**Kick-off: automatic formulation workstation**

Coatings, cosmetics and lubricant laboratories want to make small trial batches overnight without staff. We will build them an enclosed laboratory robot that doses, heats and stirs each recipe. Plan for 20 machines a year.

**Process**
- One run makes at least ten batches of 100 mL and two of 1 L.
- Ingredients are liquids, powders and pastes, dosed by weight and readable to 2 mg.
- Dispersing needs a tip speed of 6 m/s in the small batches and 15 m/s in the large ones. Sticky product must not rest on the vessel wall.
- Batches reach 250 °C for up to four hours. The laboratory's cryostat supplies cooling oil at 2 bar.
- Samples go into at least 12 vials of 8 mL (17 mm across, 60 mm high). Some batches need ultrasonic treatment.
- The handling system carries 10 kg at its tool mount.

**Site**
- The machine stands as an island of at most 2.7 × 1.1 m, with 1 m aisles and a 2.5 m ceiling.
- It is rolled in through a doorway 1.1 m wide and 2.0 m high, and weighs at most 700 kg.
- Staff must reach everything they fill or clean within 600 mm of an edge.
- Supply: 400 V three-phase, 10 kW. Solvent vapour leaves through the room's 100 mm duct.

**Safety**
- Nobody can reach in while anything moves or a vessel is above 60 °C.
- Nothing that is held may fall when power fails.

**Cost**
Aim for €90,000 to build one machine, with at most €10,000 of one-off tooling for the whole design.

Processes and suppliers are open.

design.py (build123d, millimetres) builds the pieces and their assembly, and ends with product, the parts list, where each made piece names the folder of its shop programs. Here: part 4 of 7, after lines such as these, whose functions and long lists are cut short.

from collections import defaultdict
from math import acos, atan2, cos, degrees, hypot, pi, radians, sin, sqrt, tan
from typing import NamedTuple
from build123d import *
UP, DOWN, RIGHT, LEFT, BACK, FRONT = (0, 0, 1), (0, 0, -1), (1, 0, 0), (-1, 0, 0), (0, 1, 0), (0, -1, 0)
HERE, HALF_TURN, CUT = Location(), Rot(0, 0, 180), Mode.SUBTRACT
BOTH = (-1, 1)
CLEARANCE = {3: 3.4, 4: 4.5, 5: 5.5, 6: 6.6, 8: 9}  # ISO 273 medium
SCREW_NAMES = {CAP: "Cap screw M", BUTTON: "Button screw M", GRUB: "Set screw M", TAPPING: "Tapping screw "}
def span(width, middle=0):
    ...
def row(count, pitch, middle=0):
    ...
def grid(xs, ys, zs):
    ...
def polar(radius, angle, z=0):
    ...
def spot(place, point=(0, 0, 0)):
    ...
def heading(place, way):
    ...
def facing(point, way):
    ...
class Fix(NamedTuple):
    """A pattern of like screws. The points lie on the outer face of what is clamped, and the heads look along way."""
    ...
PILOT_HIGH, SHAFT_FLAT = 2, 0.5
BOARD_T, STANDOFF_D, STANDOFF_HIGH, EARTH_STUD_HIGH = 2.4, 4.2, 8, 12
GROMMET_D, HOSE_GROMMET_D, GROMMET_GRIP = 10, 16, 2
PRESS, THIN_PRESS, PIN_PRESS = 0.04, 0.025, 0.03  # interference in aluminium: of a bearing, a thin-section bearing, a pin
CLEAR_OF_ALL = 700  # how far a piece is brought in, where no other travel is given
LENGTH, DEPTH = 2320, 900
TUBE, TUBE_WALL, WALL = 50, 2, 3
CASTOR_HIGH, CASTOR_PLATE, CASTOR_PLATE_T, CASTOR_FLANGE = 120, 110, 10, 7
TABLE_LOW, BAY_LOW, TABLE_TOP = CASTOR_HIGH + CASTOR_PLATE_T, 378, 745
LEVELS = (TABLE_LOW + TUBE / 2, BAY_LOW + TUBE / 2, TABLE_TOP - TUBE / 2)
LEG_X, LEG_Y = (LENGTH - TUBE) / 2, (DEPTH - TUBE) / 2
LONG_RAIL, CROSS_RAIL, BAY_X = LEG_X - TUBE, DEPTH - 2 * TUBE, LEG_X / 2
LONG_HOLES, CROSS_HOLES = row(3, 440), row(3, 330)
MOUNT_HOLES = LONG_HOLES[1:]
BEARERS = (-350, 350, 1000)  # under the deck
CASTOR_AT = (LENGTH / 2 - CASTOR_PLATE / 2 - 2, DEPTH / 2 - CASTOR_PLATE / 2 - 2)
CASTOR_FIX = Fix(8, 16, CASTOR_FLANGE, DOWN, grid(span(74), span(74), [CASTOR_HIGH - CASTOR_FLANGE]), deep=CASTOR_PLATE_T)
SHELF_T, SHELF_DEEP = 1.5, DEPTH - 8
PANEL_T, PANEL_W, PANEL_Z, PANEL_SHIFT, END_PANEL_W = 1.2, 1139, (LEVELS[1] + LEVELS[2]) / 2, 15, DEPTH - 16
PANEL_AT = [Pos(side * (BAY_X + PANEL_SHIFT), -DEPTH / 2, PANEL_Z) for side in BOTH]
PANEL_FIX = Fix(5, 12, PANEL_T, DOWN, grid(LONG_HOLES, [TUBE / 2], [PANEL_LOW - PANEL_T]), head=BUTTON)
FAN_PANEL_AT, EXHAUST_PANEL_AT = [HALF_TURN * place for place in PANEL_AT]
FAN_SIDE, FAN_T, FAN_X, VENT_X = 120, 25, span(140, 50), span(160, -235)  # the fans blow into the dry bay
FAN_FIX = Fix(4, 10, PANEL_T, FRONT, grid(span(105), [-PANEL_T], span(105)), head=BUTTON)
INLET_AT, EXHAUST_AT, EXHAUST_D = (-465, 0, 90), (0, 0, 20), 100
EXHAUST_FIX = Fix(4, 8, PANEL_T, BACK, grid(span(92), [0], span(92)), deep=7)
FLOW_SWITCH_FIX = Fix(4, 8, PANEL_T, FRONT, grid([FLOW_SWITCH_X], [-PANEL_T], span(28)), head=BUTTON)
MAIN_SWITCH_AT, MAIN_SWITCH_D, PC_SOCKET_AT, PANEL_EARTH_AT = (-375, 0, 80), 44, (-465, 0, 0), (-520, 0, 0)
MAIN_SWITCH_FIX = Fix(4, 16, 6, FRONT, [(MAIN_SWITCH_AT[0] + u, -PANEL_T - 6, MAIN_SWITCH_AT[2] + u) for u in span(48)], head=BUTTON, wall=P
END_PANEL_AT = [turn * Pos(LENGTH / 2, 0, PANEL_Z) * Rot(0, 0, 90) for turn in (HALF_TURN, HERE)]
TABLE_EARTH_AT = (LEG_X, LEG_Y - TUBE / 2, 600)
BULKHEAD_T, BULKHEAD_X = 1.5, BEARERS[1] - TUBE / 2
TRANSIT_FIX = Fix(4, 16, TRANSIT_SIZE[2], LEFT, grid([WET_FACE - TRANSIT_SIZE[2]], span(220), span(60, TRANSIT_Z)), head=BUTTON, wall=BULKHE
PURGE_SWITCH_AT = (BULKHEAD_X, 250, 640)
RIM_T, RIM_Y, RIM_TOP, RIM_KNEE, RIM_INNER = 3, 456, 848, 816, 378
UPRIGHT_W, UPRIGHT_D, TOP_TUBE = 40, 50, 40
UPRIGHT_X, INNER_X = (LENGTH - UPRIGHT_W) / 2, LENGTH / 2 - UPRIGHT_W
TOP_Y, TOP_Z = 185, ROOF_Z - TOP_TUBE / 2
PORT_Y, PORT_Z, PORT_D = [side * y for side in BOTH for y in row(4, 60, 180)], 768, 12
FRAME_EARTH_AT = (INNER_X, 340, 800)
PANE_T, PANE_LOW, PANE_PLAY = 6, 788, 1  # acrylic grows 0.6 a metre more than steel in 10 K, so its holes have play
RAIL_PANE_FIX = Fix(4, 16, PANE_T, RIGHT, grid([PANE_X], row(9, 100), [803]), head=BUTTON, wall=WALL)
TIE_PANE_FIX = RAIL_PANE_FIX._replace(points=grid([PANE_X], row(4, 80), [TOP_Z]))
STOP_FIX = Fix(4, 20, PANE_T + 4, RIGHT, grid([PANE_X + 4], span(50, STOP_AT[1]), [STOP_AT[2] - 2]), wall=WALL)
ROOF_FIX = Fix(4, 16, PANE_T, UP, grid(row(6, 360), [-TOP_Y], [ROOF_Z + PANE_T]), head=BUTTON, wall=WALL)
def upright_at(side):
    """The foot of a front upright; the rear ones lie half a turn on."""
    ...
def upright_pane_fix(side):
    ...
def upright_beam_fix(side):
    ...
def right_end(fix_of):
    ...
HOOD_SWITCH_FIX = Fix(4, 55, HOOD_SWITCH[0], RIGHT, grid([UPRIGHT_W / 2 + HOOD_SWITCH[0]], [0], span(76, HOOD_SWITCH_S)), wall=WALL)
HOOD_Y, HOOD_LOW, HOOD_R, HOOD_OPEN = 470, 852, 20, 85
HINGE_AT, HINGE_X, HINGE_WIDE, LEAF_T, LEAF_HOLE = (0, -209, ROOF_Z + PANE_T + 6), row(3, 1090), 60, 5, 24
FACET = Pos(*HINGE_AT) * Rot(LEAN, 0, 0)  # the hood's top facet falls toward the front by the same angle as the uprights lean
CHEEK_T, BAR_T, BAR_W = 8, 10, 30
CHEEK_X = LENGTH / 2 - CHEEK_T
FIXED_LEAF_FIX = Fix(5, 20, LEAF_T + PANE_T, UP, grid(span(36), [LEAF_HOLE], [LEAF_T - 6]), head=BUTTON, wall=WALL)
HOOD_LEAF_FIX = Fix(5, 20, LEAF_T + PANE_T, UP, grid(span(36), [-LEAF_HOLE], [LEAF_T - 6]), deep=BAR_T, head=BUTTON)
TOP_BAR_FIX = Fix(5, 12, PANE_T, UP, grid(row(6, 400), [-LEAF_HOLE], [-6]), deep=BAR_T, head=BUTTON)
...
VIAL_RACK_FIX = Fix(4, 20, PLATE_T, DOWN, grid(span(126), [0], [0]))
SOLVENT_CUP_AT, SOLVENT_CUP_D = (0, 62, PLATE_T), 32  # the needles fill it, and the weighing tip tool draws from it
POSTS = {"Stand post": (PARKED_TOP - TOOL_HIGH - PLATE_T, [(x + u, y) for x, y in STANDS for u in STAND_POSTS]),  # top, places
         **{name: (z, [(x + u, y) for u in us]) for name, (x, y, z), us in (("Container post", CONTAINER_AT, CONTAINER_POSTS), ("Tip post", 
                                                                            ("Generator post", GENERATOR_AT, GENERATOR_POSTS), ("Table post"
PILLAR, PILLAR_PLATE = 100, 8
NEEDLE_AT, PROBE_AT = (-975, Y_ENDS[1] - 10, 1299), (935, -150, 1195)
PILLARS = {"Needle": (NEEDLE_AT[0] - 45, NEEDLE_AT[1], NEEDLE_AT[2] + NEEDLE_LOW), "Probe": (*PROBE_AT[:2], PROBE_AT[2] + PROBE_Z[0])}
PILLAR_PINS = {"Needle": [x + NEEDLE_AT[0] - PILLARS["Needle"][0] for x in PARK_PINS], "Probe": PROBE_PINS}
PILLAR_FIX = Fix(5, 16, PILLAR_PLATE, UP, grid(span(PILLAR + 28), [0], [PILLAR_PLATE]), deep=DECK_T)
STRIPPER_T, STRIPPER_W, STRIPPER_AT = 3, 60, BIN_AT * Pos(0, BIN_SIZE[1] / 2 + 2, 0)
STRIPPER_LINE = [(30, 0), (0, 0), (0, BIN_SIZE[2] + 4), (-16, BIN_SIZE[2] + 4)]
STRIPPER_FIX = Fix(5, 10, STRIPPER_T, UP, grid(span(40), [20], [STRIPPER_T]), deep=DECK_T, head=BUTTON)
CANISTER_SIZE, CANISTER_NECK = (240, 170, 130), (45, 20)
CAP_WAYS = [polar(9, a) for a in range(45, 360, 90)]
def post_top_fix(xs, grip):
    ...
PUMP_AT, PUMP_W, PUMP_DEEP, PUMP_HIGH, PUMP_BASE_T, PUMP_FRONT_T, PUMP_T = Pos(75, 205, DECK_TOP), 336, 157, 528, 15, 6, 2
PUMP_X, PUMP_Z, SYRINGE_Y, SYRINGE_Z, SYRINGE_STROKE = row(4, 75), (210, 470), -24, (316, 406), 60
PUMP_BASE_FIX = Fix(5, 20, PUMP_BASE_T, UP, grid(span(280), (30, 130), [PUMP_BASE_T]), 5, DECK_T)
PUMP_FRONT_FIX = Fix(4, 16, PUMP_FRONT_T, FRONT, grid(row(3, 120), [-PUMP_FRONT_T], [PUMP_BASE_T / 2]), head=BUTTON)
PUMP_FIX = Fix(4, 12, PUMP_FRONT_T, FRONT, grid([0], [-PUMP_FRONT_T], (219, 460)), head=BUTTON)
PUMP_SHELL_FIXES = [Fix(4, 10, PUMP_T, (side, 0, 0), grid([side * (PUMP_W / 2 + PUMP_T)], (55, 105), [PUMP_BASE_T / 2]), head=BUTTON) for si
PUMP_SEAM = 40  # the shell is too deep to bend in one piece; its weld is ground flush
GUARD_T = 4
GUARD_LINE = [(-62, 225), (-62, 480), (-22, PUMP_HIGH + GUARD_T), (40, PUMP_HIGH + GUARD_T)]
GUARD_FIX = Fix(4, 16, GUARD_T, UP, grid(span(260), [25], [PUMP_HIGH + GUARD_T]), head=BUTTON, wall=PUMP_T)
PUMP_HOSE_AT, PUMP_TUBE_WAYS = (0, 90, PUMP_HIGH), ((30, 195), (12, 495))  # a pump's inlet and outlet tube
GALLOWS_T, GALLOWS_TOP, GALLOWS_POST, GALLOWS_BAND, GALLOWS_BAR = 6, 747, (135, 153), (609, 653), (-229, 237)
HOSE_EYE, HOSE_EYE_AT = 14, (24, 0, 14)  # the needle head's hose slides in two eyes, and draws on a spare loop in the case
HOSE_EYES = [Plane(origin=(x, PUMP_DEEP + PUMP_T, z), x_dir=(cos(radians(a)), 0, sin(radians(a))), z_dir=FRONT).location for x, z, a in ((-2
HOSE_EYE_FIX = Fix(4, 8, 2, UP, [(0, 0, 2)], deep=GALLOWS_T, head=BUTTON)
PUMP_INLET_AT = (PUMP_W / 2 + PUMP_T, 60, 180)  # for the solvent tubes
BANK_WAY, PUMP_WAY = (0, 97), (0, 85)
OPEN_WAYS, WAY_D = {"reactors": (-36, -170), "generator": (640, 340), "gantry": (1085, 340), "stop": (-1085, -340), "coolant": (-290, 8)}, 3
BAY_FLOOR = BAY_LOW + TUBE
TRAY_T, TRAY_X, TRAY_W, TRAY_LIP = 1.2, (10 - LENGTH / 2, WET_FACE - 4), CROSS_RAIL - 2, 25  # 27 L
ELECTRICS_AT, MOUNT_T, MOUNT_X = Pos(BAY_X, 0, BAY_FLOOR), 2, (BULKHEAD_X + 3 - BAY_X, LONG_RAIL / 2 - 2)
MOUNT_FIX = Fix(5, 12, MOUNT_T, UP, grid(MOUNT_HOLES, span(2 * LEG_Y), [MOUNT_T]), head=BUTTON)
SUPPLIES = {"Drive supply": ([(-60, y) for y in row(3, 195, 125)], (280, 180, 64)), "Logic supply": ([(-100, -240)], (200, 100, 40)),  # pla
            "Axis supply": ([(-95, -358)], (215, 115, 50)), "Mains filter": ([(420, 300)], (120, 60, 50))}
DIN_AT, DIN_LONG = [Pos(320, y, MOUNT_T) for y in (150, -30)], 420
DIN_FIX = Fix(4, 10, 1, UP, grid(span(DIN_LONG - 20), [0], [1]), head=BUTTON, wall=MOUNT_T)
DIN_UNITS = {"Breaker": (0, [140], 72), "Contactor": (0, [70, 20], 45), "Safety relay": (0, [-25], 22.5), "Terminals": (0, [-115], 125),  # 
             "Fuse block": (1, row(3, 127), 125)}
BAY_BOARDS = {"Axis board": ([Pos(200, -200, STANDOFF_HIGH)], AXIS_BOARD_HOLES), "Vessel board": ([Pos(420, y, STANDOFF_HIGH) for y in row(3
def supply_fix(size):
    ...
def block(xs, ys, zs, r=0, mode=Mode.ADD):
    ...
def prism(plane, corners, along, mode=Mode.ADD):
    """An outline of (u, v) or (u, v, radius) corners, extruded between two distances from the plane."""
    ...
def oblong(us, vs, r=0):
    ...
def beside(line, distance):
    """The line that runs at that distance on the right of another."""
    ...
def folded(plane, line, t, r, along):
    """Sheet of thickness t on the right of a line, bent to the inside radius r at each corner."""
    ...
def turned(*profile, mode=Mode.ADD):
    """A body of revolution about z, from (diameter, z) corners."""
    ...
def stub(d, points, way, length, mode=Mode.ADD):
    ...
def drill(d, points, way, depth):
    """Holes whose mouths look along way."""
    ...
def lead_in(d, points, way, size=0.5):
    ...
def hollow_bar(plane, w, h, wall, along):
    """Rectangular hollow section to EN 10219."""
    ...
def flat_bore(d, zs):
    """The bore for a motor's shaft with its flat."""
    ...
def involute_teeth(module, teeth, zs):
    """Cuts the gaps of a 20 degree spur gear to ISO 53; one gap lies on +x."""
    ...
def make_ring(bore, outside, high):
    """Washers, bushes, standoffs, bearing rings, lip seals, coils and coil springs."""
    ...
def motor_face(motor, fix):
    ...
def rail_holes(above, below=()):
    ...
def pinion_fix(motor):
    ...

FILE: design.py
def make_disc(v):
    """A dissolver disc, whose teeth are bent up and down in turn."""
    count, (low, top), fold = 4 if v is SMALL else 8, DISC_Z, 0.46 * v.disc
    wide, root = 0.25 * v.disc if v is SMALL else 0.2 * v.disc, fold - 3 * DISC_T
    with BuildPart() as disc:
        turned((DISC_BORE, low), (2 * root, low), (2 * root, top), (DISC_BORE, top))
        for k in range(count):
            way = polar(1, 360 * k / count)
            line = [(root - 3, top), (fold - DISC_T, top), (fold - DISC_T, top + DISC_TOOTH)] if k % 2 else [(fold - DISC_T, low - DISC_TOOTH), (fold - DISC_T, low), (root - 3, low)]
            folded(Plane(origin=(0, 0, 0), x_dir=way, z_dir=(way[1], -way[0], 0)), line, DISC_T, DISC_T, span(wide))
    return disc.part


def make_coupling_hub(on_motor):
    """Each hub clamps on its own shaft; the spider is drawn as part of the jaws"""
    zs, bore = (HUB_Z[:2], STIRRER_MOTOR.shaft) if on_motor else (HUB_Z[2:], STIRRER_D)
    with BuildPart() as hub:
        turned((bore, zs[0]), (HUB_D, zs[0]), (HUB_D, zs[1]), (bore, zs[1]))
        with BuildSketch(Plane.XY.offset(HUB_Z[1])) as jaws:
            Circle(HUB_D / 2)
            Circle(STIRRER_D / 2 + 0.5, mode=CUT)
            for side in BOTH:
                with Locations((side * HUB_D / 2, (side if on_motor else -side) * HUB_D / 2)):
                    Rectangle(HUB_D, HUB_D, mode=CUT)
        extrude(jaws.sketch, HUB_Z[2] - HUB_Z[1])
    return hub.part


def make_stirrer_motor():
    m = STIRRER_MOTOR
    with BuildPart() as case:
        block(span(m.side), span(m.side), (-5, 0), 4)
        stub(m.side - 3, [(0, 0, 0)], DOWN, m.length)
        stub(m.pilot, [(0, 0, 0)], UP, PILOT_HIGH)
        drill(m.shaft + 0.1, [(0, 0, PILOT_HIGH)], UP, PILOT_HIGH + 12)
        drill(CLEARANCE[4], m.holes, UP, 5)
    return case.part


def lobes(v, radii, waist, zs, mode=Mode.ADD):
    with BuildSketch(Plane.XY.offset(zs[0])) as outline:
        Circle(radii[0])
        with Locations((0, -v.offset)):
            Circle(radii[1])
        fillet([p for p in outline.vertices() if -v.offset + 1 < p.Y < -1], waist)
        if mode == Mode.ADD:
            with Locations(*[p[:2] for p in v.ear_fix.points]):
                Circle(LID_EAR_R)
            fillet([p for p in outline.vertices() if p.Y > 1 and abs(hypot(p.X, p.Y) - radii[0]) < 0.01], 7)
    extrude(outline.sketch, zs[1] - zs[0], dir=UP, mode=mode)


def make_lid_base(v):
    motor, (_, outside, high), top = Pos(0, -v.offset, v.seat), v.bearing, [(0, 0, v.level)]
    with BuildPart() as base:
        lobes(v, v.lid[:2], v.lid[2], (v.seat, v.level))
        for d, depth in ((v.cup + 0.1, v.thick[0]), (outside - 4, high + 0.5), (outside + 0.05, high)):
            drill(d, top, UP, depth)
        lead_in(v.cup + 0.1, [(0, 0, v.seat)], DOWN, 1)  # it also clears the jacket's weld
        drill(v.gearmotor.pilot + 0.1, [spot(motor)], DOWN, v.thick[0])
        v.gearmotor_fix.at(motor).clear()
        v.cap_fix.clear()
        v.ear_fix.tap()
        drill(4, [polar(v.lid[0], LID_LOCK, v.lock[0][2])], v.lock[1], 18)
    return base.part


def make_lid_cap(v):
    """It holds the bearing's outer ring down."""
    top = v.level + v.thick[1]
    with BuildPart() as cap:
        lobes(v, v.lid[:2], v.lid[2], (v.level, top))
        lobes(v, [v.module * (teeth / 2 + 1) + 1 for teeth in v.teeth], 2, (v.level, v.level + v.thick[2] + 0.6), CUT)
        drill(v.mouth, [(0, 0, top)], UP, v.thick[1])
        lead_in(v.mouth, [(0, 0, top)], UP, 1)
        v.cap_fix.tap()
        v.ear_fix.clear()
    return cap.part


def make_thumb_screw():
    dog, long = LOCK_DOG
    with BuildPart() as screw:
        turned((0, -long), (dog, -long), (dog, 0), (4, 0), (4, 17), (11, 17), (12, 17.5), (12, 24.5), (11, 25), (0, 25))
    return screw.part


def make_lid_knob():
    long = LARGE.ear_fix.length
    with BuildPart() as knob:
        turned((0, -long), (4, -long), (4, 0), (10, 0), (10, 16), (18, 18), (18, 29), (16, 30), (0, 30))
    return knob.part


def make_lid_race(v, outer):
    bore, outside, high = v.bearing
    return make_ring(outside - 6, outside, high) if outer else make_ring(bore, outside - 6.2, high)


def make_ring_gear(v):
    """Its skirt reaches down round the cup's rim, into the bearing; z = 0 lies on the bearing."""
    tips, high, (bore, _, deep), clear = v.module * (v.teeth[0] + 2), v.thick[2] + 0.2, v.bearing, v.rim + 0.5 - v.level
    with BuildPart() as ring:
        turned((v.mouth, clear), (v.cup + 1, clear), (v.cup + 1, -deep), (bore - 0.6, -deep), (bore + THIN_PRESS, 0.5 - deep), (bore + THIN_PRESS, 0), (tips, 0), (tips, high), (v.mouth, high))
        involute_teeth(v.module, v.teeth[0], (0, high + 1))
        drill(v.rod + 0.05, [(v.scraper_r, 0, high)], UP, high - clear)
        lead_in(v.rod + 0.05, [(v.scraper_r, 0, high)], UP, 1)  # for the weld
    return ring.part


def make_lid_pinion(v):
    with BuildPart() as pinion:
        stub(v.module * (v.teeth[1] + 2), [(0, 0, 0.2)], UP, v.thick[2])
        involute_teeth(v.module, v.teeth[1], (0, v.thick[2] + 1))
        flat_bore(v.gearmotor.shaft - 0.04, (0, v.thick[2] + 1))
    return pinion.part


def scraper_zs(v):
    return SCRAPER_LOW, v.level + v.thick[2] + 0.2


def make_scraper(v):
    low, top = scraper_zs(v)
    with BuildPart() as scraper:
        stub(v.rod, [(v.scraper_r, 0, low)], UP, top - low)
        v.blade_fix.tap()
    return scraper.part


def make_blade(v):
    """Its bevelled edge wipes the cup's wall."""
    back, land = v.rod / 2, 0.4
    heel, edge = v.scraper_r - back, sqrt((v.bore / 2) ** 2 - (back + land) ** 2) - 0.02
    with BuildPart() as blade:
        prism(Plane.XY, [(heel, back), (edge, back), (edge, back + land), (edge - BLADE_T + land, back + BLADE_T), (heel, back + BLADE_T)], (CUP_FLOOR + 1, v.rim - 0.5))
        drill(3.1, v.blade_fix.points, BACK, BLADE_T)
    return blade.part


def make_scraper_motor(v):
    with BuildPart() as case:
        stub(v.motor[0], [(0, 0, 0)], DOWN, v.motor[1])
        chamfer(case.edges().sort_by(Axis.Z)[0], 2)
        motor_face(v.gearmotor, v.gearmotor_fix)
    return case.part


# Stands and racks


def make_post(name):
    long = POSTS[name][0] - DECK_TOP
    with BuildPart() as post:
        stub(POST_D, [(0, 0, 0)], UP, long)
        drill(6, [(0, 0, 0)], DOWN, 18)
        drill(6, [(0, 0, long)], UP, 18)
    return post.part


def make_stand_plate():
    with BuildPart() as plate:
        block((TOOL_X[0], 55), span(80), (0, PLATE_T), 6)
        post_top_fix(STAND_POSTS, PLATE_T).clear()
        drill(PARK_PIN_D - PIN_PRESS, grid(PARK_PINS, [0], [PLATE_T]), UP, PLATE_T)
    return plate.part


def make_container_rack():
    with BuildPart() as rack:
        block(span(304), span(76), (0, 30), 6)
        drill(50.6, grid(CONTAINER_X, [0], [30]), UP, 30)
        post_top_fix(CONTAINER_POSTS, 30).clear()
    return rack.part


def make_container():
    with BuildPart() as container:
        turned((0, -70), (8, -70), (50, -34), (50, 0), (58, 0), (58, 95), (55, 95), (55, 2), (47, 2), (47, -33), (6, -67), (0, -67))
    return container.part


def make_container_cap():
    with BuildPart() as cap:
        turned((0, 95), (52, 95), (52, 88), (55, 88), (55, 95), (59, 95), (59, 103), (55, 106), (0, 106))
    return cap.part


def make_tip_rack(slotted=True):
    long, wide, high = TIP_RACK_SIZE
    with BuildPart() as rack:
        block(span(long), span(wide), (0, high), 4)
        drill(TIP.outside + 0.5, grid(TIP_X, [0], [high]), UP, TIP_SEAT)
        drill(TIP_WAY, grid(TIP_X, [0], [high]), UP, high)
        for x in TIP_X * slotted:
            block(span(TIP_WAY, x), (0, wide / 2), (0, high), mode=CUT)
        post_top_fix(TIP_POSTS, high).clear()
    return rack.part


def make_generator_shelf():
    with BuildPart() as shelf:
        block(span(GENERATOR_SIZE[0]), span(GENERATOR_SIZE[1]), (0, PLATE_T), 6)
        post_top_fix(GENERATOR_POSTS, PLATE_T).clear()
        GENERATOR_FIX.clear()
    return shelf.part


def keypad(depths, mode=Mode.ADD):
    wide, deep, high = GENERATOR_SIZE
    half = [(wide / 2 - 5, PLATE_T + high - 5, 3), (wide / 2 - 14, PLATE_T + high - 105, 20), (8, PLATE_T + high - 165, 5)]
    prism(Plane.XZ.offset(deep / 2), half + [(-x, z, r) for x, z, r in half[::-1]], depths, mode)


def make_generator():
    with BuildPart() as generator:
        block(span(GENERATOR_SIZE[0]), span(GENERATOR_SIZE[1]), (PLATE_T, PLATE_T + GENERATOR_SIZE[2]), 4)
        keypad((-1, 0), CUT)
        GENERATOR_FIX.tap()
    return generator.part


def make_keypad():
    face, top = GENERATOR_SIZE[1] / 2, PLATE_T + GENERATOR_SIZE[2]
    with BuildPart() as pad:
        keypad((-1, 1))
        prism(Plane.XZ.offset(face), oblong(span(70), (top - 56, top - 38), 2), (0.4, 1), CUT)  # display
        stub(13, grid(row(3, 22), [-face], (top - 76, top - 96)), FRONT, 2.5)  # keys
    return pad.part


def make_vial_table():
    with BuildPart() as table:
        block(span(TABLE_POSTS[1] - TABLE_POSTS[0] + POST_D), (-55, 90), (0, PLATE_T), 6)
        drill(SOLVENT_CUP_D + 0.4, [SOLVENT_CUP_AT], UP, PLATE_T)
        drill(CLEARANCE[6], grid(TABLE_POSTS, [0], [PLATE_T]), UP, PLATE_T)
        VIAL_RACK_FIX.clear()
    return table.part


def make_solvent_cup():
    """It hangs in the vial table by its flange."""
    d = SOLVENT_CUP_D
    with BuildPart() as cup:
        turned((0, -30), (d, -30), (d, 0), (d + 8, 0), (d + 8, 3), (d - 4, 3), (d - 4, -28), (0, -28))
    return cup.part


def make_table_cap():
    with BuildPart() as cap:
        turned((0, -24), (5, -24), (6, -23.5), (6, -3), (4.6, -3), (4.6, 0), (POST_D, 0), (POST_D, 40), (POST_D - 2, 41), (0, 41))
    return cap.part


def make_vial_rack():
    top = PLATE_T + VIAL_RACK[2]
    with BuildPart() as rack:
        block(span(VIAL_RACK[0]), span(VIAL_RACK[1]), (PLATE_T, top), 4)
        drill(17.4, [(x, y, top) for x, y, _ in VIALS], UP, 24)
        VIAL_RACK_FIX.tap()
    return rack.part


def make_vial():
    with BuildPart() as vial:
        turned((0, 0), (17, 0), (17, 48), (13, 52), (13, 60), (10, 60), (10, 51), (15, 47), (15, 1.2), (0, 1.2))
    return vial.part


def make_pillar(name):
    with BuildPart() as pillar:
        hollow_bar(Plane.XY, PILLAR, PILLAR, 2, (0, PILLARS[name][2] - DECK_TOP - 2 * PILLAR_PLATE))
    return pillar.part


def make_pillar_foot():
    with BuildPart() as foot:
        block(span(PILLAR + 46), span(PILLAR + 10), (0, PILLAR_PLATE), 5)
        PILLAR_FIX.clear()
    return foot.part


def make_pillar_top(name):
    with BuildPart() as top:
        block(span(PILLAR), span(PILLAR), (-PILLAR_PLATE, 0), 3)
        if name == "Probe":
            drill(PROBE_PILOT + 0.5, [(0, 0, 0)], UP, PILLAR_PLATE)
        else:
            block((0, NEEDLE_AT[0] - PILLARS[name][0] + NEEDLE_PLATE_X[1]), (12, 44), (-PILLAR_PLATE, 0), 3)  # carries the head's far end
        drill(PARK_PIN_D - PIN_PRESS, grid(PILLAR_PINS[name], [0], [0]), UP, PILLAR_PLATE)
    return top.part


def make_bin(size, neck=()):
    wide, deep, high = size
    with BuildPart() as tub:
        block(span(wide), span(deep), (0, high), 14)
        block(span(wide - 4), span(deep - 4), (2, high - 2 * bool(neck)), 12, CUT)
        if neck:
            stub(neck[0], [(0, 0, high)], UP, neck[1])
            drill(neck[0] - 4, [(0, 0, high + neck[1])], UP, neck[1] + 2)
    return tub.part


def make_canister_cap():
    """With four ways for tubes, and a valve that lets air in only."""
    neck = CANISTER_NECK[0]
    with BuildPart() as cap:
        turned((0, 0), (neck, 0), (neck, -15), (neck + 8, -15), (neck + 8, 8), (0, 8))
        drill(3.2, [(x, y, 8) for x, y, _ in CAP_WAYS], UP, 8)
        stub(8, [(0, 0, 8)], UP, 10)
    return cap.part


def make_rinse_well():
    neck = CANISTER_NECK[0]
    with BuildPart() as well:
        turned((2, -70), (neck - 7, -70), (neck - 4, -3), (neck - 4, 0), (neck + 15, 0), (neck + 15, 25), (neck + 11, 25), (neck + 11, 4), (neck - 8, 2), (neck - 11, -66), (2, -68))
    return well.part


def make_stripper():
    with BuildPart() as stripper:
        folded(Plane.YZ, STRIPPER_LINE, STRIPPER_T, STRIPPER_T, span(STRIPPER_W))
        STRIPPER_FIX.clear()
    return stripper.part


# Pump station


def make_pump_base():
    with BuildPart() as base:
        block(span(PUMP_W), (0, PUMP_DEEP), (0, PUMP_BASE_T))
        PUMP_BASE_FIX.clear()
        drill(WAY_D, [(*PUMP_WAY, PUMP_BASE_T)], UP, PUMP_BASE_T)
        for fix in (PUMP_FRONT_FIX, *PUMP_SHELL_FIXES):
            fix.tap()
    return base.part


def make_pump_front():
    with BuildPart() as front:
        prism(Plane.XZ, oblong(span(PUMP_W), (0, PUMP_HIGH - PUMP_T), 3), (0, PUMP_FRONT_T))
        for x in PUMP_X:
            prism(Plane.XZ, oblong(span(44, x), (228, 450), 6), (0, PUMP_FRONT_T), CUT)
        drill(4.5, [(x + u, -PUMP_FRONT_T, z) for x in PUMP_X for u, z in PUMP_TUBE_WAYS], FRONT, PUMP_FRONT_T)
        PUMP_FRONT_FIX.clear()
        PUMP_FIX.at(*[Pos(x, 0, 0) for x in PUMP_X]).clear()
    return front.part


def make_pump():
    with BuildPart() as pump:
        block(span(65), (0, 120), PUMP_Z, 2)
        stub(38, [(0, 0, SYRINGE_Z[1] + 19)], FRONT, 40)  # six-port valve
        block(span(18), (-34, -14), (SYRINGE_Z[1], SYRINGE_Z[1] + 10))
        block(span(16.2), (0, 20.1), (SYRINGE_Z[0] - 20.1 - SYRINGE_STROKE, SYRINGE_Z[0] - 5.9), mode=CUT)
        drill(10, [(0, SYRINGE_Y, SYRINGE_Z[1])], DOWN, 6)
        PUMP_FIX.tap()
    return pump.part


def make_syringe():
    low, top = SYRINGE_Z
    with BuildPart() as barrel:
        turned((14.6, low), (21, low), (21, low + 8), (19, low + 8), (19, top), (10, top), (10, top + 6), (2, top + 6), (2, top - 4), (14.6, top - 4))
    return barrel.part


def make_plunger():
    low, top = SYRINGE_Z
    with BuildPart() as plunger:
        block(span(16), (SYRINGE_Y - 10, 20), (low - 20, low - 6), 2)
        stub(6, [(0, SYRINGE_Y, low - 6)], UP, top - low)
        stub(14.5, [(0, SYRINGE_Y, top - 4.2)], DOWN, 10)
    return plunger.part


def make_pump_shell(side):
    x = side * (PUMP_W / 2 + PUMP_T)
    with BuildPart() as shell:
        folded(Plane.XZ, [(PUMP_SEAM, PUMP_HIGH), (x, PUMP_HIGH), (x, 0)][::side], PUMP_T, PUMP_T, (-PUMP_DEEP, PUMP_FRONT_T))
        PUMP_SHELL_FIXES[side > 0].clear()
        GUARD_FIX.tap()
        drill(HOSE_GROMMET_D, [PUMP_HOSE_AT], UP, PUMP_T)
        drill(HOSE_GROMMET_D, [PUMP_INLET_AT], RIGHT, PUMP_T)
    return shell.part


def make_pump_back():
    x = PUMP_W / 2 + PUMP_T
    with BuildPart() as back:
        prism(Plane.XZ, [(-x, 0), (x, 0), (x, PUMP_HIGH, 4), (-x, PUMP_HIGH, 4)], (-PUMP_DEEP - PUMP_T, -PUMP_DEEP))
    return back.part


def make_gallows():
    (inner, outer), bar, low, face = GALLOWS_POST, GALLOWS_TOP - 12, PUMP_HIGH - 120, -PUMP_DEEP - PUMP_T
    side = lambda s, end: [(s * inner, GALLOWS_BAND[0], 3), (s * inner, low), (s * outer, low), (s * outer, bar, 3), (end, bar, 3), (end, GALLOWS_TOP, 3)]
    with BuildPart() as gallows:
        prism(Plane.XZ, side(1, GALLOWS_BAR[1]) + side(-1, GALLOWS_BAR[0])[::-1], (face - GALLOWS_T, face))
        prism(Plane.XZ, oblong((-inner, inner), (GALLOWS_BAND[1], bar), 3), (face - GALLOWS_T, face), CUT)
        HOSE_EYE_FIX.at(*HOSE_EYES).tap()
    return gallows.part


def make_hose_eye():
    x, _, z = HOSE_EYE_AT
    with BuildPart() as eye:
        block((-6, x + 2), span(10), (0, HOSE_EYE_FIX.grip), 1)
        block(span(4, x), span(8), (0, z))
        stub(HOSE_EYE + 4, [(x, -4, z)], BACK, 8)
        drill(HOSE_EYE, [(x, 4, z)], BACK, 8)
        HOSE_EYE_FIX.clear()
    return eye.part


def make_guard():
    with BuildPart() as guard:
        folded(Plane.YZ, GUARD_LINE, GUARD_T, 10, span(PUMP_W + 2 * PUMP_T))
        GUARD_FIX.clear()
    return guard.part


def make_guard_cheek():
    low, knee, top, _ = beside(GUARD_LINE, GUARD_T)
    rear = -PUMP_FRONT_T - 0.5
    with BuildPart() as cheek:
        prism(Plane.YZ, [low, (*knee, 10), (*top, 10), (rear, top[1]), (rear, low[1])], span(GUARD_T))
    return cheek.part


# Service bay


def make_tray():
    y = TRAY_W / 2
    with BuildPart() as tray:
        folded(Plane.YZ, [(y, TRAY_LIP), (y, 0), (-y, 0), (-y, TRAY_LIP)], TRAY_T, TRAY_T, (TRAY_X[0] + TRAY_T, TRAY_X[1] - TRAY_T))
    return tray.part


def make_tray_end():
    y = TRAY_W / 2
    with BuildPart() as end:
        prism(Plane.YZ, [(y, TRAY_LIP), (y, 0, 2 * TRAY_T), (-y, 0, 2 * TRAY_T), (-y, TRAY_LIP)], (0, TRAY_T))
    return end.part

def make_electrical_plate():
    with BuildPart() as plate:
        block(MOUNT_X, span(SHELF_DEEP), (0, MOUNT_T), 3)
        MOUNT_FIX.clear()
        for places, size in SUPPLIES.values():
            supply_fix(size).at(*[Pos(*at) for at in places]).clear()
        DIN_FIX.at(*DIN_AT).tap()
        drill(STANDOFF_D, [spot(place * Pos(0, 0, -STANDOFF_HIGH), p) for places, holes in BAY_BOARDS.values() for place in places for p in holes], DOWN, MOUNT_T)
    return plate.part


def make_supply(name):
    size = SUPPLIES[name][1]
    with BuildPart() as supply:
        block(span(size[0]), span(size[1]), (MOUNT_T, MOUNT_T + size[2]), 2)
        block((size[0] / 2 - 14, size[0] / 2), span(size[1] - 12), (MOUNT_T + 20, MOUNT_T + size[2]), mode=CUT)  # terminals
        supply_fix(size).tap()
    return supply.part


def make_din_rail():
    """Top-hat rail 35 x 7.5 to EN 60715."""
    half = [(13.5, 0), (13.5, 6.5), (17.5, 6.5), (17.5, 7.5), (12.5, 7.5), (12.5, 1)]
    with BuildPart() as rail:
        prism(Plane.YZ, half + [(-y, z) for y, z in half[::-1]], span(DIN_LONG))
        DIN_FIX.clear()
    return rail.part


def make_din_unit(name):
    half = [(17.5, 7.5), (17.5, 6.5), (16, 6.5), (16, 3), (42, 3), (42, 50), (22, 50), (22, 75)]
    with BuildPart() as unit:
        prism(Plane.YZ, half + [(-y, z) for y, z in half[::-1]], span(DIN_UNITS[name][2]))
    return unit.part


# Putting together

PLACES, BODIES = defaultdict(list), defaultdict(list, frame=[])
JOINS, JOINTS, DRIVES, COUPLES, STOPS, LOOPS, SPRINGS, CABLES = [], [], [], [], [], [], [], []


class Kit:
    """A group of pieces that share one frame. It keeps where each copy lies, its body, and the steps that build the group."""

    def __init__(self, name, at=HERE, body="frame"):
        self.name, self.at, self.body, self.steps = name, at, body, []

    def lay(self, piece, place=HERE, body=None):
        PLACES[piece].append(self.at * place)
        copy = f"{piece}-{len(PLACES[piece])}"
        BODIES[body or self.body].append(copy)
        return copy

    def step(self, copies, way=UP, travel=CLEAR_OF_ALL, **more):
        moves = {"path": [heading(self.at, move) for move in way]} if isinstance(way, list) else {"from": heading(self.at, way), "travel": travel}
        self.steps.append({"put": copies, **moves, **more})
        return copies

    def put(self, piece, place=HERE, way=UP, travel=CLEAR_OF_ALL, body=None, **more):
        return self.step([self.lay(piece, place, body)], way, travel, **more)[0]

    def puts(self, piece, places, way=UP, travel=CLEAR_OF_ALL, body=None, **more):
        return self.step([self.lay(piece, place, body) for place in places], way, travel, **more)

    def unit(self, parts, place=HERE, way=UP, travel=CLEAR_OF_ALL):
        """The parts of one bought unit: names, or (name, body)."""
        return self.step([self.lay(p, place) if isinstance(p, str) else self.lay(p[0], place, p[1]) for p in parts], way, travel)

    def screw(self, fix, body=None, travel=0, onward=None, **more):
        places, travel = [facing(p, fix.way) for p in fix.under(fix.sink)], travel or fix.length + fix.sink + 1
        way = [tuple(Vector(fix.way) * travel), onward] if onward else fix.way
        return self.puts(f"{SCREW_NAMES[fix.head]}{fix.d:g}x{fix.length:g}", places, way, travel, body, **more)

    def rivet_nuts(self, host, *fixes):
        for fix in fixes:
            for copy in self.puts(f"Rivet nut M{fix.d}", [facing(p, fix.way) for p in fix.under(fix.grip)], fix.way, 15):
                join(copy, host, "crimp")  # folded behind the wall by the setting tool, after coating

    def earth(self, host, point, way):
        join(self.put("Earth stud", facing(point, way), way, 20), host, "weld")

    def group(self, name, at=HERE, body=None):
        return Kit(name, self.at * at, body or self.body)

    def fit(self, group, way=UP, travel=CLEAR_OF_ALL, **more):
        self.steps.append({"group": group.name, "steps": group.steps})
        self.step(["@" + group.name], way, travel, **more)

    def joint(self, name, kind, moves, at, axis, limits=None, on=None, **more):
        JOINTS.append({"name": name, "type": kind, "on": on or self.body, "moves": moves, "at": spot(self.at, at), "axis": heading(self.at, axis), **({"range": list(limits)} if limits else {}), **more})

    def rotor(self, name, at, axis=UP, on=None):
        self.joint(name, "hinge", name, at, axis, on=on)
        return name

    def bearing(self, size, place, turning, way):
        return self.unit([f"Bearing {size} outer", (f"Bearing {size} inner", turning)], place, way, 120)

    def board(self, piece, place, holes):
        """A board on four clinched standoffs; place is the middle of its underside."""
        self.put(piece, place, heading(place, UP), 40)
        self.screw(Fix(3, 6, BOARD_T, UP, [(x, y, BOARD_T) for x, y, _ in holes]).at(place))

    def standoffs(self, sheet, place, holes):
        for copy in self.puts("Standoff", [place * Pos(x, y, -STANDOFF_HIGH) for x, y, _ in holes], heading(place, DOWN), 20):
            join(copy, sheet, "press")


def join(a, b, kind):
    JOINS.append([a, b, kind])


def drive(joint, by, rated, peak, speed, **more):
    DRIVES.append({"joint": joint, "by": list(by), "rated": rated, "peak": peak, "speed": speed, **more})


def couple(follows, leads, between, **more):
    COUPLES.append({"follows": follows, "drive": leads, "between": list(between), **more})


def cable(d, finish, *stretches):
    """A cable through points; each stretch is a kit, a body (None: the kit's own) and points in the kit's frame."""
    points = [(body or kit.body, Vector(spot(kit.at, p))) for kit, body, *some in stretches for p in some]
    ways = [(b[1] - a[1]) * (b[1] - a[1]).length for a, b in zip(points, points[1:])]  # long runs stay straight
    through = [[body, [round(v, 2) for v in p], [round(v, 3) for v in (m + n).normalized()]] for (body, p), m, n in zip(points, ways[:1] + ways, ways + ways[-1:])]
    CABLES.append({"d": d, "finish": finish, "through": through})


machine = Kit("machine")


def build_table():
    table = machine.group("table")
    legs = {(i, j): table.put("Leg", Pos(i * LEG_X, j * LEG_Y, TABLE_LOW)) for i in (-1, 0, 1) for j in BOTH}
    long_rails, cross_rails, nuts = {}, {}, []
    for z in LEVELS:
        for i in BOTH:
            for j in BOTH:
                place = Pos(i * BAY_X, j * LEG_Y, z) * Rot(0, 0, 90 - 90 * i)
                long_rails[i, j, z] = rail = table.put("Long rail", place, (0, j, 0), 100)
                nuts += [(rail, holes.at(place)) for holes in rail_holes(MOUNT_HOLES * (i > 0), LONG_HOLES) if z == LEVELS[1]]
                join(rail, legs[i, j], "weld")  # MAG fillets
                join(rail, legs[0, j], "weld")
        for i in (-1, 1) if z == LEVELS[2] else (-1, 0, 1):
            place = Pos(i * LEG_X, 0, z) * Rot(0, 0, 90)
            cross_rails[i, z] = rail = table.put("Cross rail", place)
            nuts += [(rail, holes.at(place)) for holes in rail_holes(CROSS_HOLES) if z == LEVELS[2]]
            for j in BOTH:
                join(rail, legs[i, j], "weld")
        if z == LEVELS[0]:
            shelf = table.put("Shelf", Pos(0, 0, TABLE_LOW + TUBE))
            for rail in long_rails.values():
                join(shelf, rail, "weld")
        for x in {LEVELS[1]: BEARERS[1:2], LEVELS[2]: BEARERS}.get(z, ()):
            place = Pos(x, 0, z) * Rot(0, 0, 90)
            cross_rails[x, z] = rail = table.put("Cross rail", place)
            nuts += [(rail, holes.at(place)) for holes in rail_holes(CROSS_HOLES) if z == LEVELS[2]]
            for j in BOTH:
                join(rail, long_rails[1 if x > 0 else -1, j, z], "weld")
        if z == LEVELS[1]:
            bulkhead = table.put("Bulkhead")
    for z in LEVELS[1:]:
        join(bulkhead, cross_rails[BEARERS[1], z], "weld")
    nuts.append((bulkhead, TRANSIT_FIX))
    corners = {(i, j): Pos(i * CASTOR_AT[0], j * CASTOR_AT[1], 0) for i in BOTH for j in BOTH}
    for (i, j), corner in corners.items():
        plate = table.put("Castor plate", corner * Pos(0, 0, CASTOR_HIGH), DOWN)
        join(plate, legs[i, j], "weld")
        join(plate, long_rails[i, j, LEVELS[0]], "weld")
    table.earth(legs[1, 1], TABLE_EARTH_AT, FRONT)
    for rail, holes in nuts:
        table.rivet_nuts(rail, holes)
    machine.fit(table)
    for (i, j), corner in corners.items():
        machine.unit(["Castor body", "Castor wheel", "Castor adjuster", "Castor foot"], corner * Rot(0, 0, 90 - 90 * i), DOWN)
    machine.screw(CASTOR_FIX.at(*corners.values()))
    machine.put("Cable transit", HERE, LEFT, 100)
    machine.screw(TRANSIT_FIX)
    switch = facing(PURGE_SWITCH_AT, RIGHT)
    machine.put("Purge switch", switch, RIGHT, 60)
    machine.put("Panel nut", switch * Pos(0, 0, -BULKHEAD_T - 6), LEFT, 30)
    tray = machine.group("tray", Pos(0, 0, BAY_FLOOR))
    trough = tray.put("Tray")
    for end in tray.puts("Tray end", [Pos(x, 0, 0) for x in (TRAY_X[0], TRAY_X[1] - TRAY_T)], travel=40):
        join(end, trough, "weld")  # TIG, tight all round
    machine.fit(tray, LEFT, LENGTH)
    for i in (-1, 0):
        join(trough, cross_rails[i, LEVELS[1]], "rests")
    for side, place in zip(BOTH, END_PANEL_AT):
        end = machine.group(f"end panel at {side}", place)
        panel = end.put("End panel")
        end.earth(panel, (0, 0, 0), BACK)
        machine.fit(end, (side, 0, 0), 100)
        for z in LEVELS[1:]:
            join(panel, cross_rails[side, z], "glue")  # structural tape


def build_upper_frame():
    upper = machine.group("upper frame")
    turns = (HERE, HALF_TURN)
    rails = [upper.put("Port rail"), upper.put("Stop rail", HALF_TURN)]
    rims = [upper.put("Rim", turn) for turn in turns]
    ties = [upper.put("Top tie", turn * Pos(UPRIGHT_X, 0, TOP_Z)) for turn in turns]
    uprights, tops = {}, []
    for k, turn in enumerate(turns):
        for side in BOTH:
            uprights[k, side] = upright = upper.put("Upright" if side > 0 else "Switch upright", turn * upright_at(side), heading(turn, (side, 0, 0)), 100)
            lug = upper.put("Strut lug", turn * upright_at(side) * Pos(side * (LUG_T / 2 - UPRIGHT_W / 2), *STRUT_TOP), heading(turn, FRONT), 100)
            pad = upper.put("Damper pad", turn * damper_at(side), heading(turn, FRONT), 100)
            for other in (rims[k], ties[k ^ (side < 0)], lug, pad):
                join(upright, other, "weld")
        tops.append(upper.put("Top rail", turn * Pos(0, -TOP_Y, TOP_Z)))
        for side, rail in zip(BOTH, rails):
            join(tops[k], uprights[k, side], "weld")
            join(rims[k], rail, "weld")
    upper.earth(rails[0], FRAME_EARTH_AT, LEFT)
    for k, turn in enumerate(turns):
        upper.rivet_nuts(rails[k], RAIL_PANE_FIX.at(turn), *[STOP_FIX.at(turn)] * k)
        upper.rivet_nuts(ties[k], TIE_PANE_FIX.at(turn))
        upper.rivet_nuts(tops[k], ROOF_FIX.at(turn), FIXED_LEAF_FIX.at(*[turn * Pos(x, *HINGE_AT[1:]) for x in HINGE_X]), *[TROUGH_FIX] * k)
        for side in BOTH:
            fixes = upright_pane_fix(side), upright_beam_fix(side), *[HOOD_SWITCH_FIX] * (side < 0)
            upper.rivet_nuts(uprights[k, side], *[fix.at(turn * upright_at(side)) for fix in fixes])
    return upper, rims, uprights


def build_hood(name, turn, uprights):
    kit = machine.group(name, turn, name)
    pane, bars = kit.put("Hood pane"), kit.group(f"{name} bars")
    bars.put("Hood top bar", FACET)
    for side in BOTH:
        shift = Pos((side < 0) * (BAR_T - 2 * CHEEK_X), 0, 0)
        bars.put("Hood side bar", shift * upright_at(1), heading(FACET, DOWN), 100)
        bars.screw(CORNER_FIX.at(shift * FACET))
    kit.fit(bars, BACK, 400)
    kit.screw(TOP_BAR_FIX.at(FACET))
    sill = kit.group(f"{name} sill")
    sill.rivet_nuts(sill.put("Hood sill", SILL_AT), SILL_FIX, KNOB_FIX)
    kit.fit(sill, BACK, 100)
    kit.screw(SILL_FIX)
    kit.put("Hood tag", HERE, BACK, 100)
    kit.screw(TAG_FIX)
    kit.puts("Knob", [facing(p, FRONT) for p in KNOB_FIX.points], FRONT, 30)
    cheeks = {}
    for side in BOTH:
        cheeks[side] = kit.put("Hood cheek", Pos((side < 0) * (CHEEK_T - LENGTH), 0, 0), (side, 0, 0), 100)
        join(cheeks[side], pane, "glue")  # solvent cement
        kit.screw(side_bar_fix(side).at(upright_at(side)))
    before_hood = len(machine.steps)
    machine.fit(kit, heading(turn, FRONT))
    fitted = machine.group(name, turn)
    fitted.steps = machine.steps
    for x in HINGE_X:
        fitted.put("Hinge packer", Pos(x, *HINGE_AT[1:]), travel=40)
        fitted.put("Hinge packer", FACET * Pos(x, 0, 0) * HALF_TURN, heading(FACET, UP), 40, name)
        fitted.step([fitted.lay("Fixed leaf", Pos(x, *HINGE_AT[1:])), fitted.lay("Hood leaf", FACET * Pos(x, 0, 0), name)])
    fitted.screw(FIXED_LEAF_FIX.at(*[Pos(x, *HINGE_AT[1:]) for x in HINGE_X]))
    fitted.screw(HOOD_LEAF_FIX.at(*[FACET * Pos(x, 0, 0) for x in HINGE_X]), name)
    # Open, the hood weighs 143 N m on its hinges and the gas springs give 175; let go low down, it falls on two dampers that take 9 J each.
    fitted.joint(name, "hinge", name, HINGE_AT, LEFT, (0, HOOD_OPEN), holds_by="hand")  # lifted by hand, held open by the gas springs
    STOPS.append({"joint": name, "at": 0, "between": [cheeks[1], uprights[1]]})
    (top_y, top_z), (foot_y, foot_z) = STRUT_ENDS
    along = Vector(0, top_y - foot_y, top_z - foot_z).normalized()
    for side, hand in zip(BOTH, ("left", "right")):
        rod_body, tube_body = f"{name} {hand} rod", f"{name} {hand} tube"
        top, foot = (side * STRUT_X, top_y, top_z), (side * STRUT_X, foot_y, foot_z)
        strut = Plane(origin=foot, x_dir=(side, 0, 0), z_dir=along).location
        kind = "Locking strut" if side > 0 else "Strut"  # only one locks, so that one person can release it
        tube, rod = fitted.lay(f"{kind} tube", strut, tube_body), fitted.lay(f"{kind} rod", strut * Pos(0, 0, STRUT_SHUT), rod_body)
        latch = [fitted.lay("Strut latch", strut * Pos(0, 0, STRUT_SHUT), rod_body)] if side > 0 else []
        fitted.steps.insert(before_hood, {"put": [tube, rod, *latch], "from": heading(turn, FRONT), "travel": 200})
        pin = fitted.lay("Shoulder screw", facing((side * (INNER_X + LUG_T), top_y, top_z), (side, 0, 0)))
        fitted.steps.insert(before_hood + 1, {"put": [pin], "from": heading(turn, (side, 0, 0)), "travel": 30})
        fitted.put("Long shoulder screw", facing((side * (CHEEK_X - BAR_T), foot_y, foot_z), (-side, 0, 0)), [(-side * 40, 0, 0), (0, 250, 0), (side * 300, 0, 0)], body=name)
        fitted.joint(rod_body, "hinge", rod_body, top, LEFT)
        fitted.joint(tube_body, "slide", tube_body, foot, tuple(-along), (-5, STRUT_OPEN - STRUT_SHUT), rod_body)
        LOOPS.append({"between": [tube_body, name], "at": spot(turn, foot), "axis": RIGHT})
    STOPS.append({"joint": name, "at": HOOD_OPEN, "between": [rod, tube]})


def close_up(rims, uprights):
    for k, turn in enumerate((HERE, HALF_TURN)):
        switch = turn * upright_at(-1)
        machine.put("Hood switch", switch, heading(turn, FRONT), 200)
        machine.screw(HOOD_SWITCH_FIX.at(switch))
        for side in BOTH:
            damper = turn * damper_at(side)
            for piece in ("Damper", "Damper nut"):
                machine.put(piece, damper, heading(damper, UP), 80)
        seal = machine.put("Hood seal", turn * Pos(0, PANE_T + SILL_W - HOOD_Y, RIM_TOP), heading(turn, FRONT), 100)
        join(seal, rims[k], "glue")
    machine.puts("Port", [facing((LENGTH / 2, y, PORT_Z), RIGHT) for y in PORT_Y], RIGHT, 60)
    machine.put("Roof")
    machine.screw(ROOF_FIX.at(HERE, HALF_TURN))
    for k, (name, turn) in enumerate((("front hood", HERE), ("rear hood", HALF_TURN))):
        build_hood(name, turn, {side: uprights[k, side] for side in BOTH})
    for piece, turn in (("End pane", HERE), ("Stop pane", HALF_TURN)):
        machine.put(piece, turn, heading(turn, RIGHT), 100)
        for fix in (RAIL_PANE_FIX, TIE_PANE_FIX, *right_end(upright_pane_fix)):
            machine.screw(fix.at(turn))
    machine.unit(["Stop box", "Stop button"], HALF_TURN, LEFT, 100)
    machine.screw(STOP_FIX.at(HALF_TURN))
    untucked = (0, 0, -14)
    panels = [machine.group(f"panel {k + 1}", place) for k, place in enumerate((*PANEL_AT, FAN_PANEL_AT, EXHAUST_PANEL_AT))]
    sheets = [panel.put(piece) for panel, piece in zip(panels, ("Panel", "Panel", "Fan panel", "Exhaust panel"))]
    for panel, sheet in zip(panels, sheets):
        panel.earth(sheet, PANEL_EARTH_AT, BACK)
    vented, exhaust = panels[2:]
    vented.rivet_nuts(sheets[2], MAIN_SWITCH_FIX)
    vented.unit(["Main switch", "Main switch handle"], HERE, FRONT, 80)
    vented.screw(MAIN_SWITCH_FIX)
    socket = facing((PC_SOCKET_AT[0], -PANEL_T, PC_SOCKET_AT[2]), FRONT)
    vented.put("Plug socket", socket, FRONT, 50)
    vented.put("Panel nut", socket * Pos(0, 0, -PANEL_T - 6), BACK, 50)
    fans = [Pos(x, 0, 0) for x in FAN_X]
    vented.puts("Fan", fans, BACK, 50)
    vented.screw(FAN_FIX.at(*fans))
    vented.put("Gland", facing((INLET_AT[0], -PANEL_T, INLET_AT[2]), FRONT), FRONT, 50)
    vented.put("Gland nut", facing(INLET_AT, BACK), BACK, 50)
    exhaust.put("Exhaust collar", Pos(*EXHAUST_AT), FRONT, 50)
    exhaust.screw(EXHAUST_FIX.at(Pos(*EXHAUST_AT)))
    exhaust.put("Flow switch", Pos(*EXHAUST_AT), BACK, 50)
    exhaust.screw(FLOW_SWITCH_FIX.at(Pos(*EXHAUST_AT)))
    for panel in panels:
        machine.fit(panel, [untucked, heading(panel.at, (0, -100, 0))])
        machine.screw(PANEL_FIX.at(panel.at))


def lay_guide(kit, size, guide, fix, rail_at, blocks_at, body, shift):
    """A rail with its carriages, which are pushed along by shift for the screws under them."""
    _, *blocks = kit.step([kit.lay(f"{size} rail", rail_at), *(kit.lay(f"{size} block", at, body) for at in blocks_at)], heading(rail_at, UP), 120)
    hidden = [p for p in fix.points if any(abs(p[0] - spot(rail_at.inverse() * at)[0]) < guide.long / 2 + guide.screw for at in blocks_at)]
    kit.screw(fix._replace(points=[p for p in fix.points if p not in hidden]).at(rail_at))
    kit.screw(fix._replace(points=hidden).at(rail_at), aside={copy: heading(kit.at, shift) for copy in blocks})


def build_coupling(wrist):
    kit = wrist.group("coupling", COUPLING_AT, "spindle")
    spindle = kit.spindle = kit.put("Spindle")
    join(kit.put("Contact probes", Pos(CONTACT_X, 0, 0), DOWN, 40), spindle, "glue")
    join(kit.put("Lock sensor", LOCK_SENSOR_AT, travel=40), spindle, "glue")
    balls = {kit.put("Lock ball", Pos(*polar(BALL_R, a, BALL_Z)), polar(1, a), 40): heading(kit.at, polar(1.5, a)) for a in range(30, 360, 120)}
    sleeve = kit.put("Lock sleeve", Pos(0, 0, SLEEVE_Z), body="lock sleeve", travel=120)
    magnet = kit.put("Lock magnet", Pos(0, 0, SLEEVE_Z + MAGNET_Z[0]), body="lock sleeve", travel=120)
    join(magnet, sleeve, "glue")
    spring = kit.put("Lock spring", Pos(0, 0, SLEEVE_Z + SLEEVE_HIGH), travel=120)
    shell = kit.group("socket")
    socket, coil = shell.put("Socket"), shell.put("Lock coil", Pos(0, 0, SOCKET_HIGH - SOCKET_ROOF - COIL_HIGH), DOWN, 60)
    eye_x, eye_y, _ = spot(TURN_SWITCH_AT)
    for piece in (coil, shell.put("Turn vane", Pos(0, 0, SOCKET_HIGH) * Rot(0, 0, degrees(atan2(eye_y, eye_x))), travel=20)):
        join(piece, socket, "glue")
    join(shell.put("Lead bush", facing(LEAD_BUSH_AT, LEFT), RIGHT, 20), socket, "glue")
    kit.fit(shell, travel=120)
    for fix in SOCKET_FIX:
        kit.screw(fix)
    kit.joint("tool lock", "slide", "lock sleeve", (0, 0, SLEEVE_Z), UP, (0, SLEEVE_LIFT))
    SPRINGS.append({"copy": spring, "from": ["lock sleeve", spot(kit.at, (0, 0, SLEEVE_Z + SLEEVE_HIGH))], "to": ["spindle", spot(kit.at, (0, 0, SOCKET_HIGH - SOCKET_ROOF))]})
    STOPS.append({"joint": "tool lock", "at": SLEEVE_LIFT, "between": [sleeve, socket]})
    drive("tool lock", (coil, magnet), 9, 13, 60)  # at 12 and 24 W; it lifts the sleeve once the tool is set down, and lowers it gently onto the balls
    return kit, {**balls, sleeve: (0, 0, SLEEVE_LIFT), magnet: (0, 0, SLEEVE_LIFT)}


def build_inner_stage(column):
    kit = column.group("inner stage", body="inner stage")
    wrist = kit.put("Wrist")
    join(kit.bearing("6804", Pos(0, 0, WRIST_SEATS[0]), "spindle", UP)[0], wrist, "press")
    kit.put("Outer spacer", Pos(0, 0, WRIST_SEATS[0] + WRIST_BEARING[2]), travel=80)
    kit.put("Bearing spacer", Pos(0, 0, WRIST_SEATS[0] + WRIST_BEARING[2]), travel=80, body="spindle")
    join(kit.bearing("6804", Pos(0, 0, WRIST_SEATS[1]), "spindle", UP)[0], wrist, "press")
    join(kit.put("Turn switch", TURN_SWITCH_AT, DOWN, 40), wrist, "glue")
    coupling, unlocked = build_coupling(kit)
    kit.fit(coupling, DOWN, 150)
    kit.put("Ring nut", Pos(0, 0, WRIST_SEATS[1] + WRIST_BEARING[2]), travel=60, body="spindle")
    lid = kit.group("wrist drive")
    lid.put("Wrist lid")
    motor, rotor, _, output = lid.unit(["Turn motor", ("Turn rotor", "turn rotor"), "Turn gearbox", ("Turn output", "spindle")], TURN_MOTOR_AT, UP, 60)
    lid.screw(TURN_MOTOR_FIX.at(TURN_MOTOR_AT))
    kit.fit(lid, travel=60)
    kit.screw(WRIST_LID_FIX)
    kit.screw(SPINDLE_FIX, "spindle", 60)
    kit.put("Inner plate", HERE, BACK, 60)
    kit.screw(WRIST_FIX)
    kit.put("Inner nut seat", HERE, FRONT, 120)
    kit.screw(INNER_SEAT_FIX)
    lay_guide(kit, "Z", GUIDE_MINI, Z_RAIL_FIX, Z_RAILS[0], Z_BLOCK_AT[0], "middle stage", (0, 0, STAGE_TRAVEL))
    kit.joint("turn", "hinge", "spindle", (0, 0, 0), UP, (-180 - TOOL_TURN, 180 - TOOL_TURN))
    kit.rotor("turn rotor", (0, 0, WRIST_Z[1]))
    couple("turn rotor", "turn", (rotor, output), ratio=30, unit=True)
    drive("turn", (motor, rotor), 4, 6, 90)
    return kit, coupling, unlocked


def build_column(arm):
    kit = arm.group("column", Pos(0, ARM_Y, COLUMN_LOW - ARM_TOP), "y carriage")
    inner, coupling, unlocked = build_inner_stage(kit)
    middle = kit.group("middle stage", body="middle stage")
    middle.fit(inner)
    middle.put("Middle plate", HERE, BACK, 60)
    middle.screw(Z_BLOCK_FIXES[0].at(*Z_BLOCK_AT[0]))
    lay_guide(middle, "Z", GUIDE_MINI, Z_RAIL_FIX, Z_RAILS[1], Z_BLOCK_AT[1], "y carriage", (0, 0, STAGE_TRAVEL))
    middle.put("Fixed plate", HERE, BACK, 60, "y carriage")
    middle.screw(Z_BLOCK_FIXES[1].at(*Z_BLOCK_AT[1]), "y carriage")
    middle.put("Fixed nut seat", HERE, LEFT, 60, "y carriage")
    middle.screw(FIXED_SEAT_FIX, "y carriage")
    screws, nuts, buffers = [], [], []
    for hand, side, nut_at, body in zip(("Left-hand", "Right-hand"), BOTH, NUT_AT, ("y carriage", "inner stage")):
        turning = middle.rotor(f"{hand.lower()} screw", (side * SCREW_X, SCREW_Y, HEAD_Z[1]))
        screw, nut = middle.step([middle.lay(f"{hand} screw", Pos(side * SCREW_X, SCREW_Y, 0), turning), middle.lay(f"{hand} nut", nut_at, body)], UP, 350)
        middle.screw(NUT_FIX.at(nut_at), body)
        buffers.append(middle.put("Z buffer", nut_at * Pos(0, 0, NUT_FLANGE[2]), UP, 300, body))
        join(buffers[-1], nut, "glue")
        screws.append((turning, screw))
        nuts.append(nut)
    head = middle.group("stage head")
    head_plate = head.put("Stage head")
    motor, _, shaft = head.unit(["Z motor", "Z brake", ("Z rotor", middle.rotor("z rotor", spot(Z_MOTOR_AT)))], Z_MOTOR_AT, DOWN, 100)
    head.screw(Z_MOTOR_FIX.at(Z_MOTOR_AT))
    middle.fit(head, travel=250)
    middle.screw(HEAD_FIX)
    for side, (turning, _) in zip(BOTH, screws):
        middle.bearing("30-8", Pos(side * SCREW_X, SCREW_Y, SCREW_SHOULDER), turning, UP)
    middle.put("Bearing keeper", travel=100)
    middle.screw(KEEPER_FIX)
    middle.screw(Z_FLAG)
    pulleys = []
    for at, body in ((Pos(0, Z_MOTOR_Y, HEAD_Z[1]), "z rotor"), *((Pos(side * SCREW_X, SCREW_Y, HEAD_Z[1]), s[0]) for side, s in zip(BOTH, screws))):
        pulleys.append(middle.put("Z pulley", at, travel=100, body=body))
        middle.screw(PULLEY_FIX.at(at), body)
        if body != "z rotor":
            middle.put("Screw nut", at * Pos(0, 0, PULLEY_TRACKS[1] + 6), travel=30, body=body)
    # The belts are endless and go on together with the pulleys
    belts = [middle.put("Z belt", Pos(0, Z_MOTOR_Y, HEAD_Z[1] + z) * Rot(0, 0, degrees(atan2(SCREW_Y - Z_MOTOR_Y, side * SCREW_X))), in_place="wound") for side, z in zip(BOTH, PULLEY_TRACKS)]
    middle.put("Home switch", Z_SWITCH_AT, UP, 60, "y carriage")
    middle.screw(SWITCH_FIX.at(Z_SWITCH_AT), "y carriage")
    for name, body in (("inner", "inner stage"), ("middle", "middle stage")):
        middle.put(f"{name.title()} cover", HERE, FRONT, 200, body)
        for fix in cover_fixes(name):
            middle.screw(fix, body)
    kit.fit(middle)
    cover = kit.group("outer cover")
    join(cover.put("Outer cover"), cover.put("Cover flank", HERE, BACK, 30), "weld")  # TIG
    kit.fit(cover, FRONT, 200)
    for fix in cover_fixes("outer"):
        kit.screw(fix)
    kit.joint("z", "slide", "middle stage", (0, MIDDLE_Y[1], Z_BLOCKS[0]), UP, (-STAGE_TRAVEL, 0), after=FREE_SPOT)
    middle.joint("z inner", "slide", "inner stage", (0, INNER_Y[1], Z_BLOCKS[0]), UP, (-STAGE_TRAVEL, 0))
    for joint, at, buffer in zip(("z", "z inner"), (-STAGE_TRAVEL, 0), buffers):
        STOPS.append({"joint": joint, "at": at, "between": [head_plate, buffer]})
    couple(screws[0][0], "z", (screws[0][1], nuts[0]), ratio=-360 / SCREW_LEAD, unit=True)
    couple("z rotor", screws[0][0], pulleys[:2], belt=belts[0])
    couple(screws[1][0], "z rotor", pulleys[::-2], belt=belts[1])
    couple("z inner", screws[1][0], (nuts[1], screws[1][1]), ratio=-SCREW_LEAD / 360, unit=True)
    drive("z", (motor, shaft), 600, 1200, 75, brake=True)  # the tool moves twice as fast, with half the force
    return kit, coupling, unlocked


def build_pinion_drive(kit, parts, pinion, motor, place, body):
    """A motor with its pinion on the shaft, built aside."""
    unit = kit.group(f"{body} drive", place)
    copies = unit.unit(parts)
    copies = [*copies, unit.put(pinion, travel=60, body=kit.rotor(body, spot(place)))]
    unit.screw(pinion_fix(motor), body)
    kit.fit(unit, DOWN, 100)
    return copies
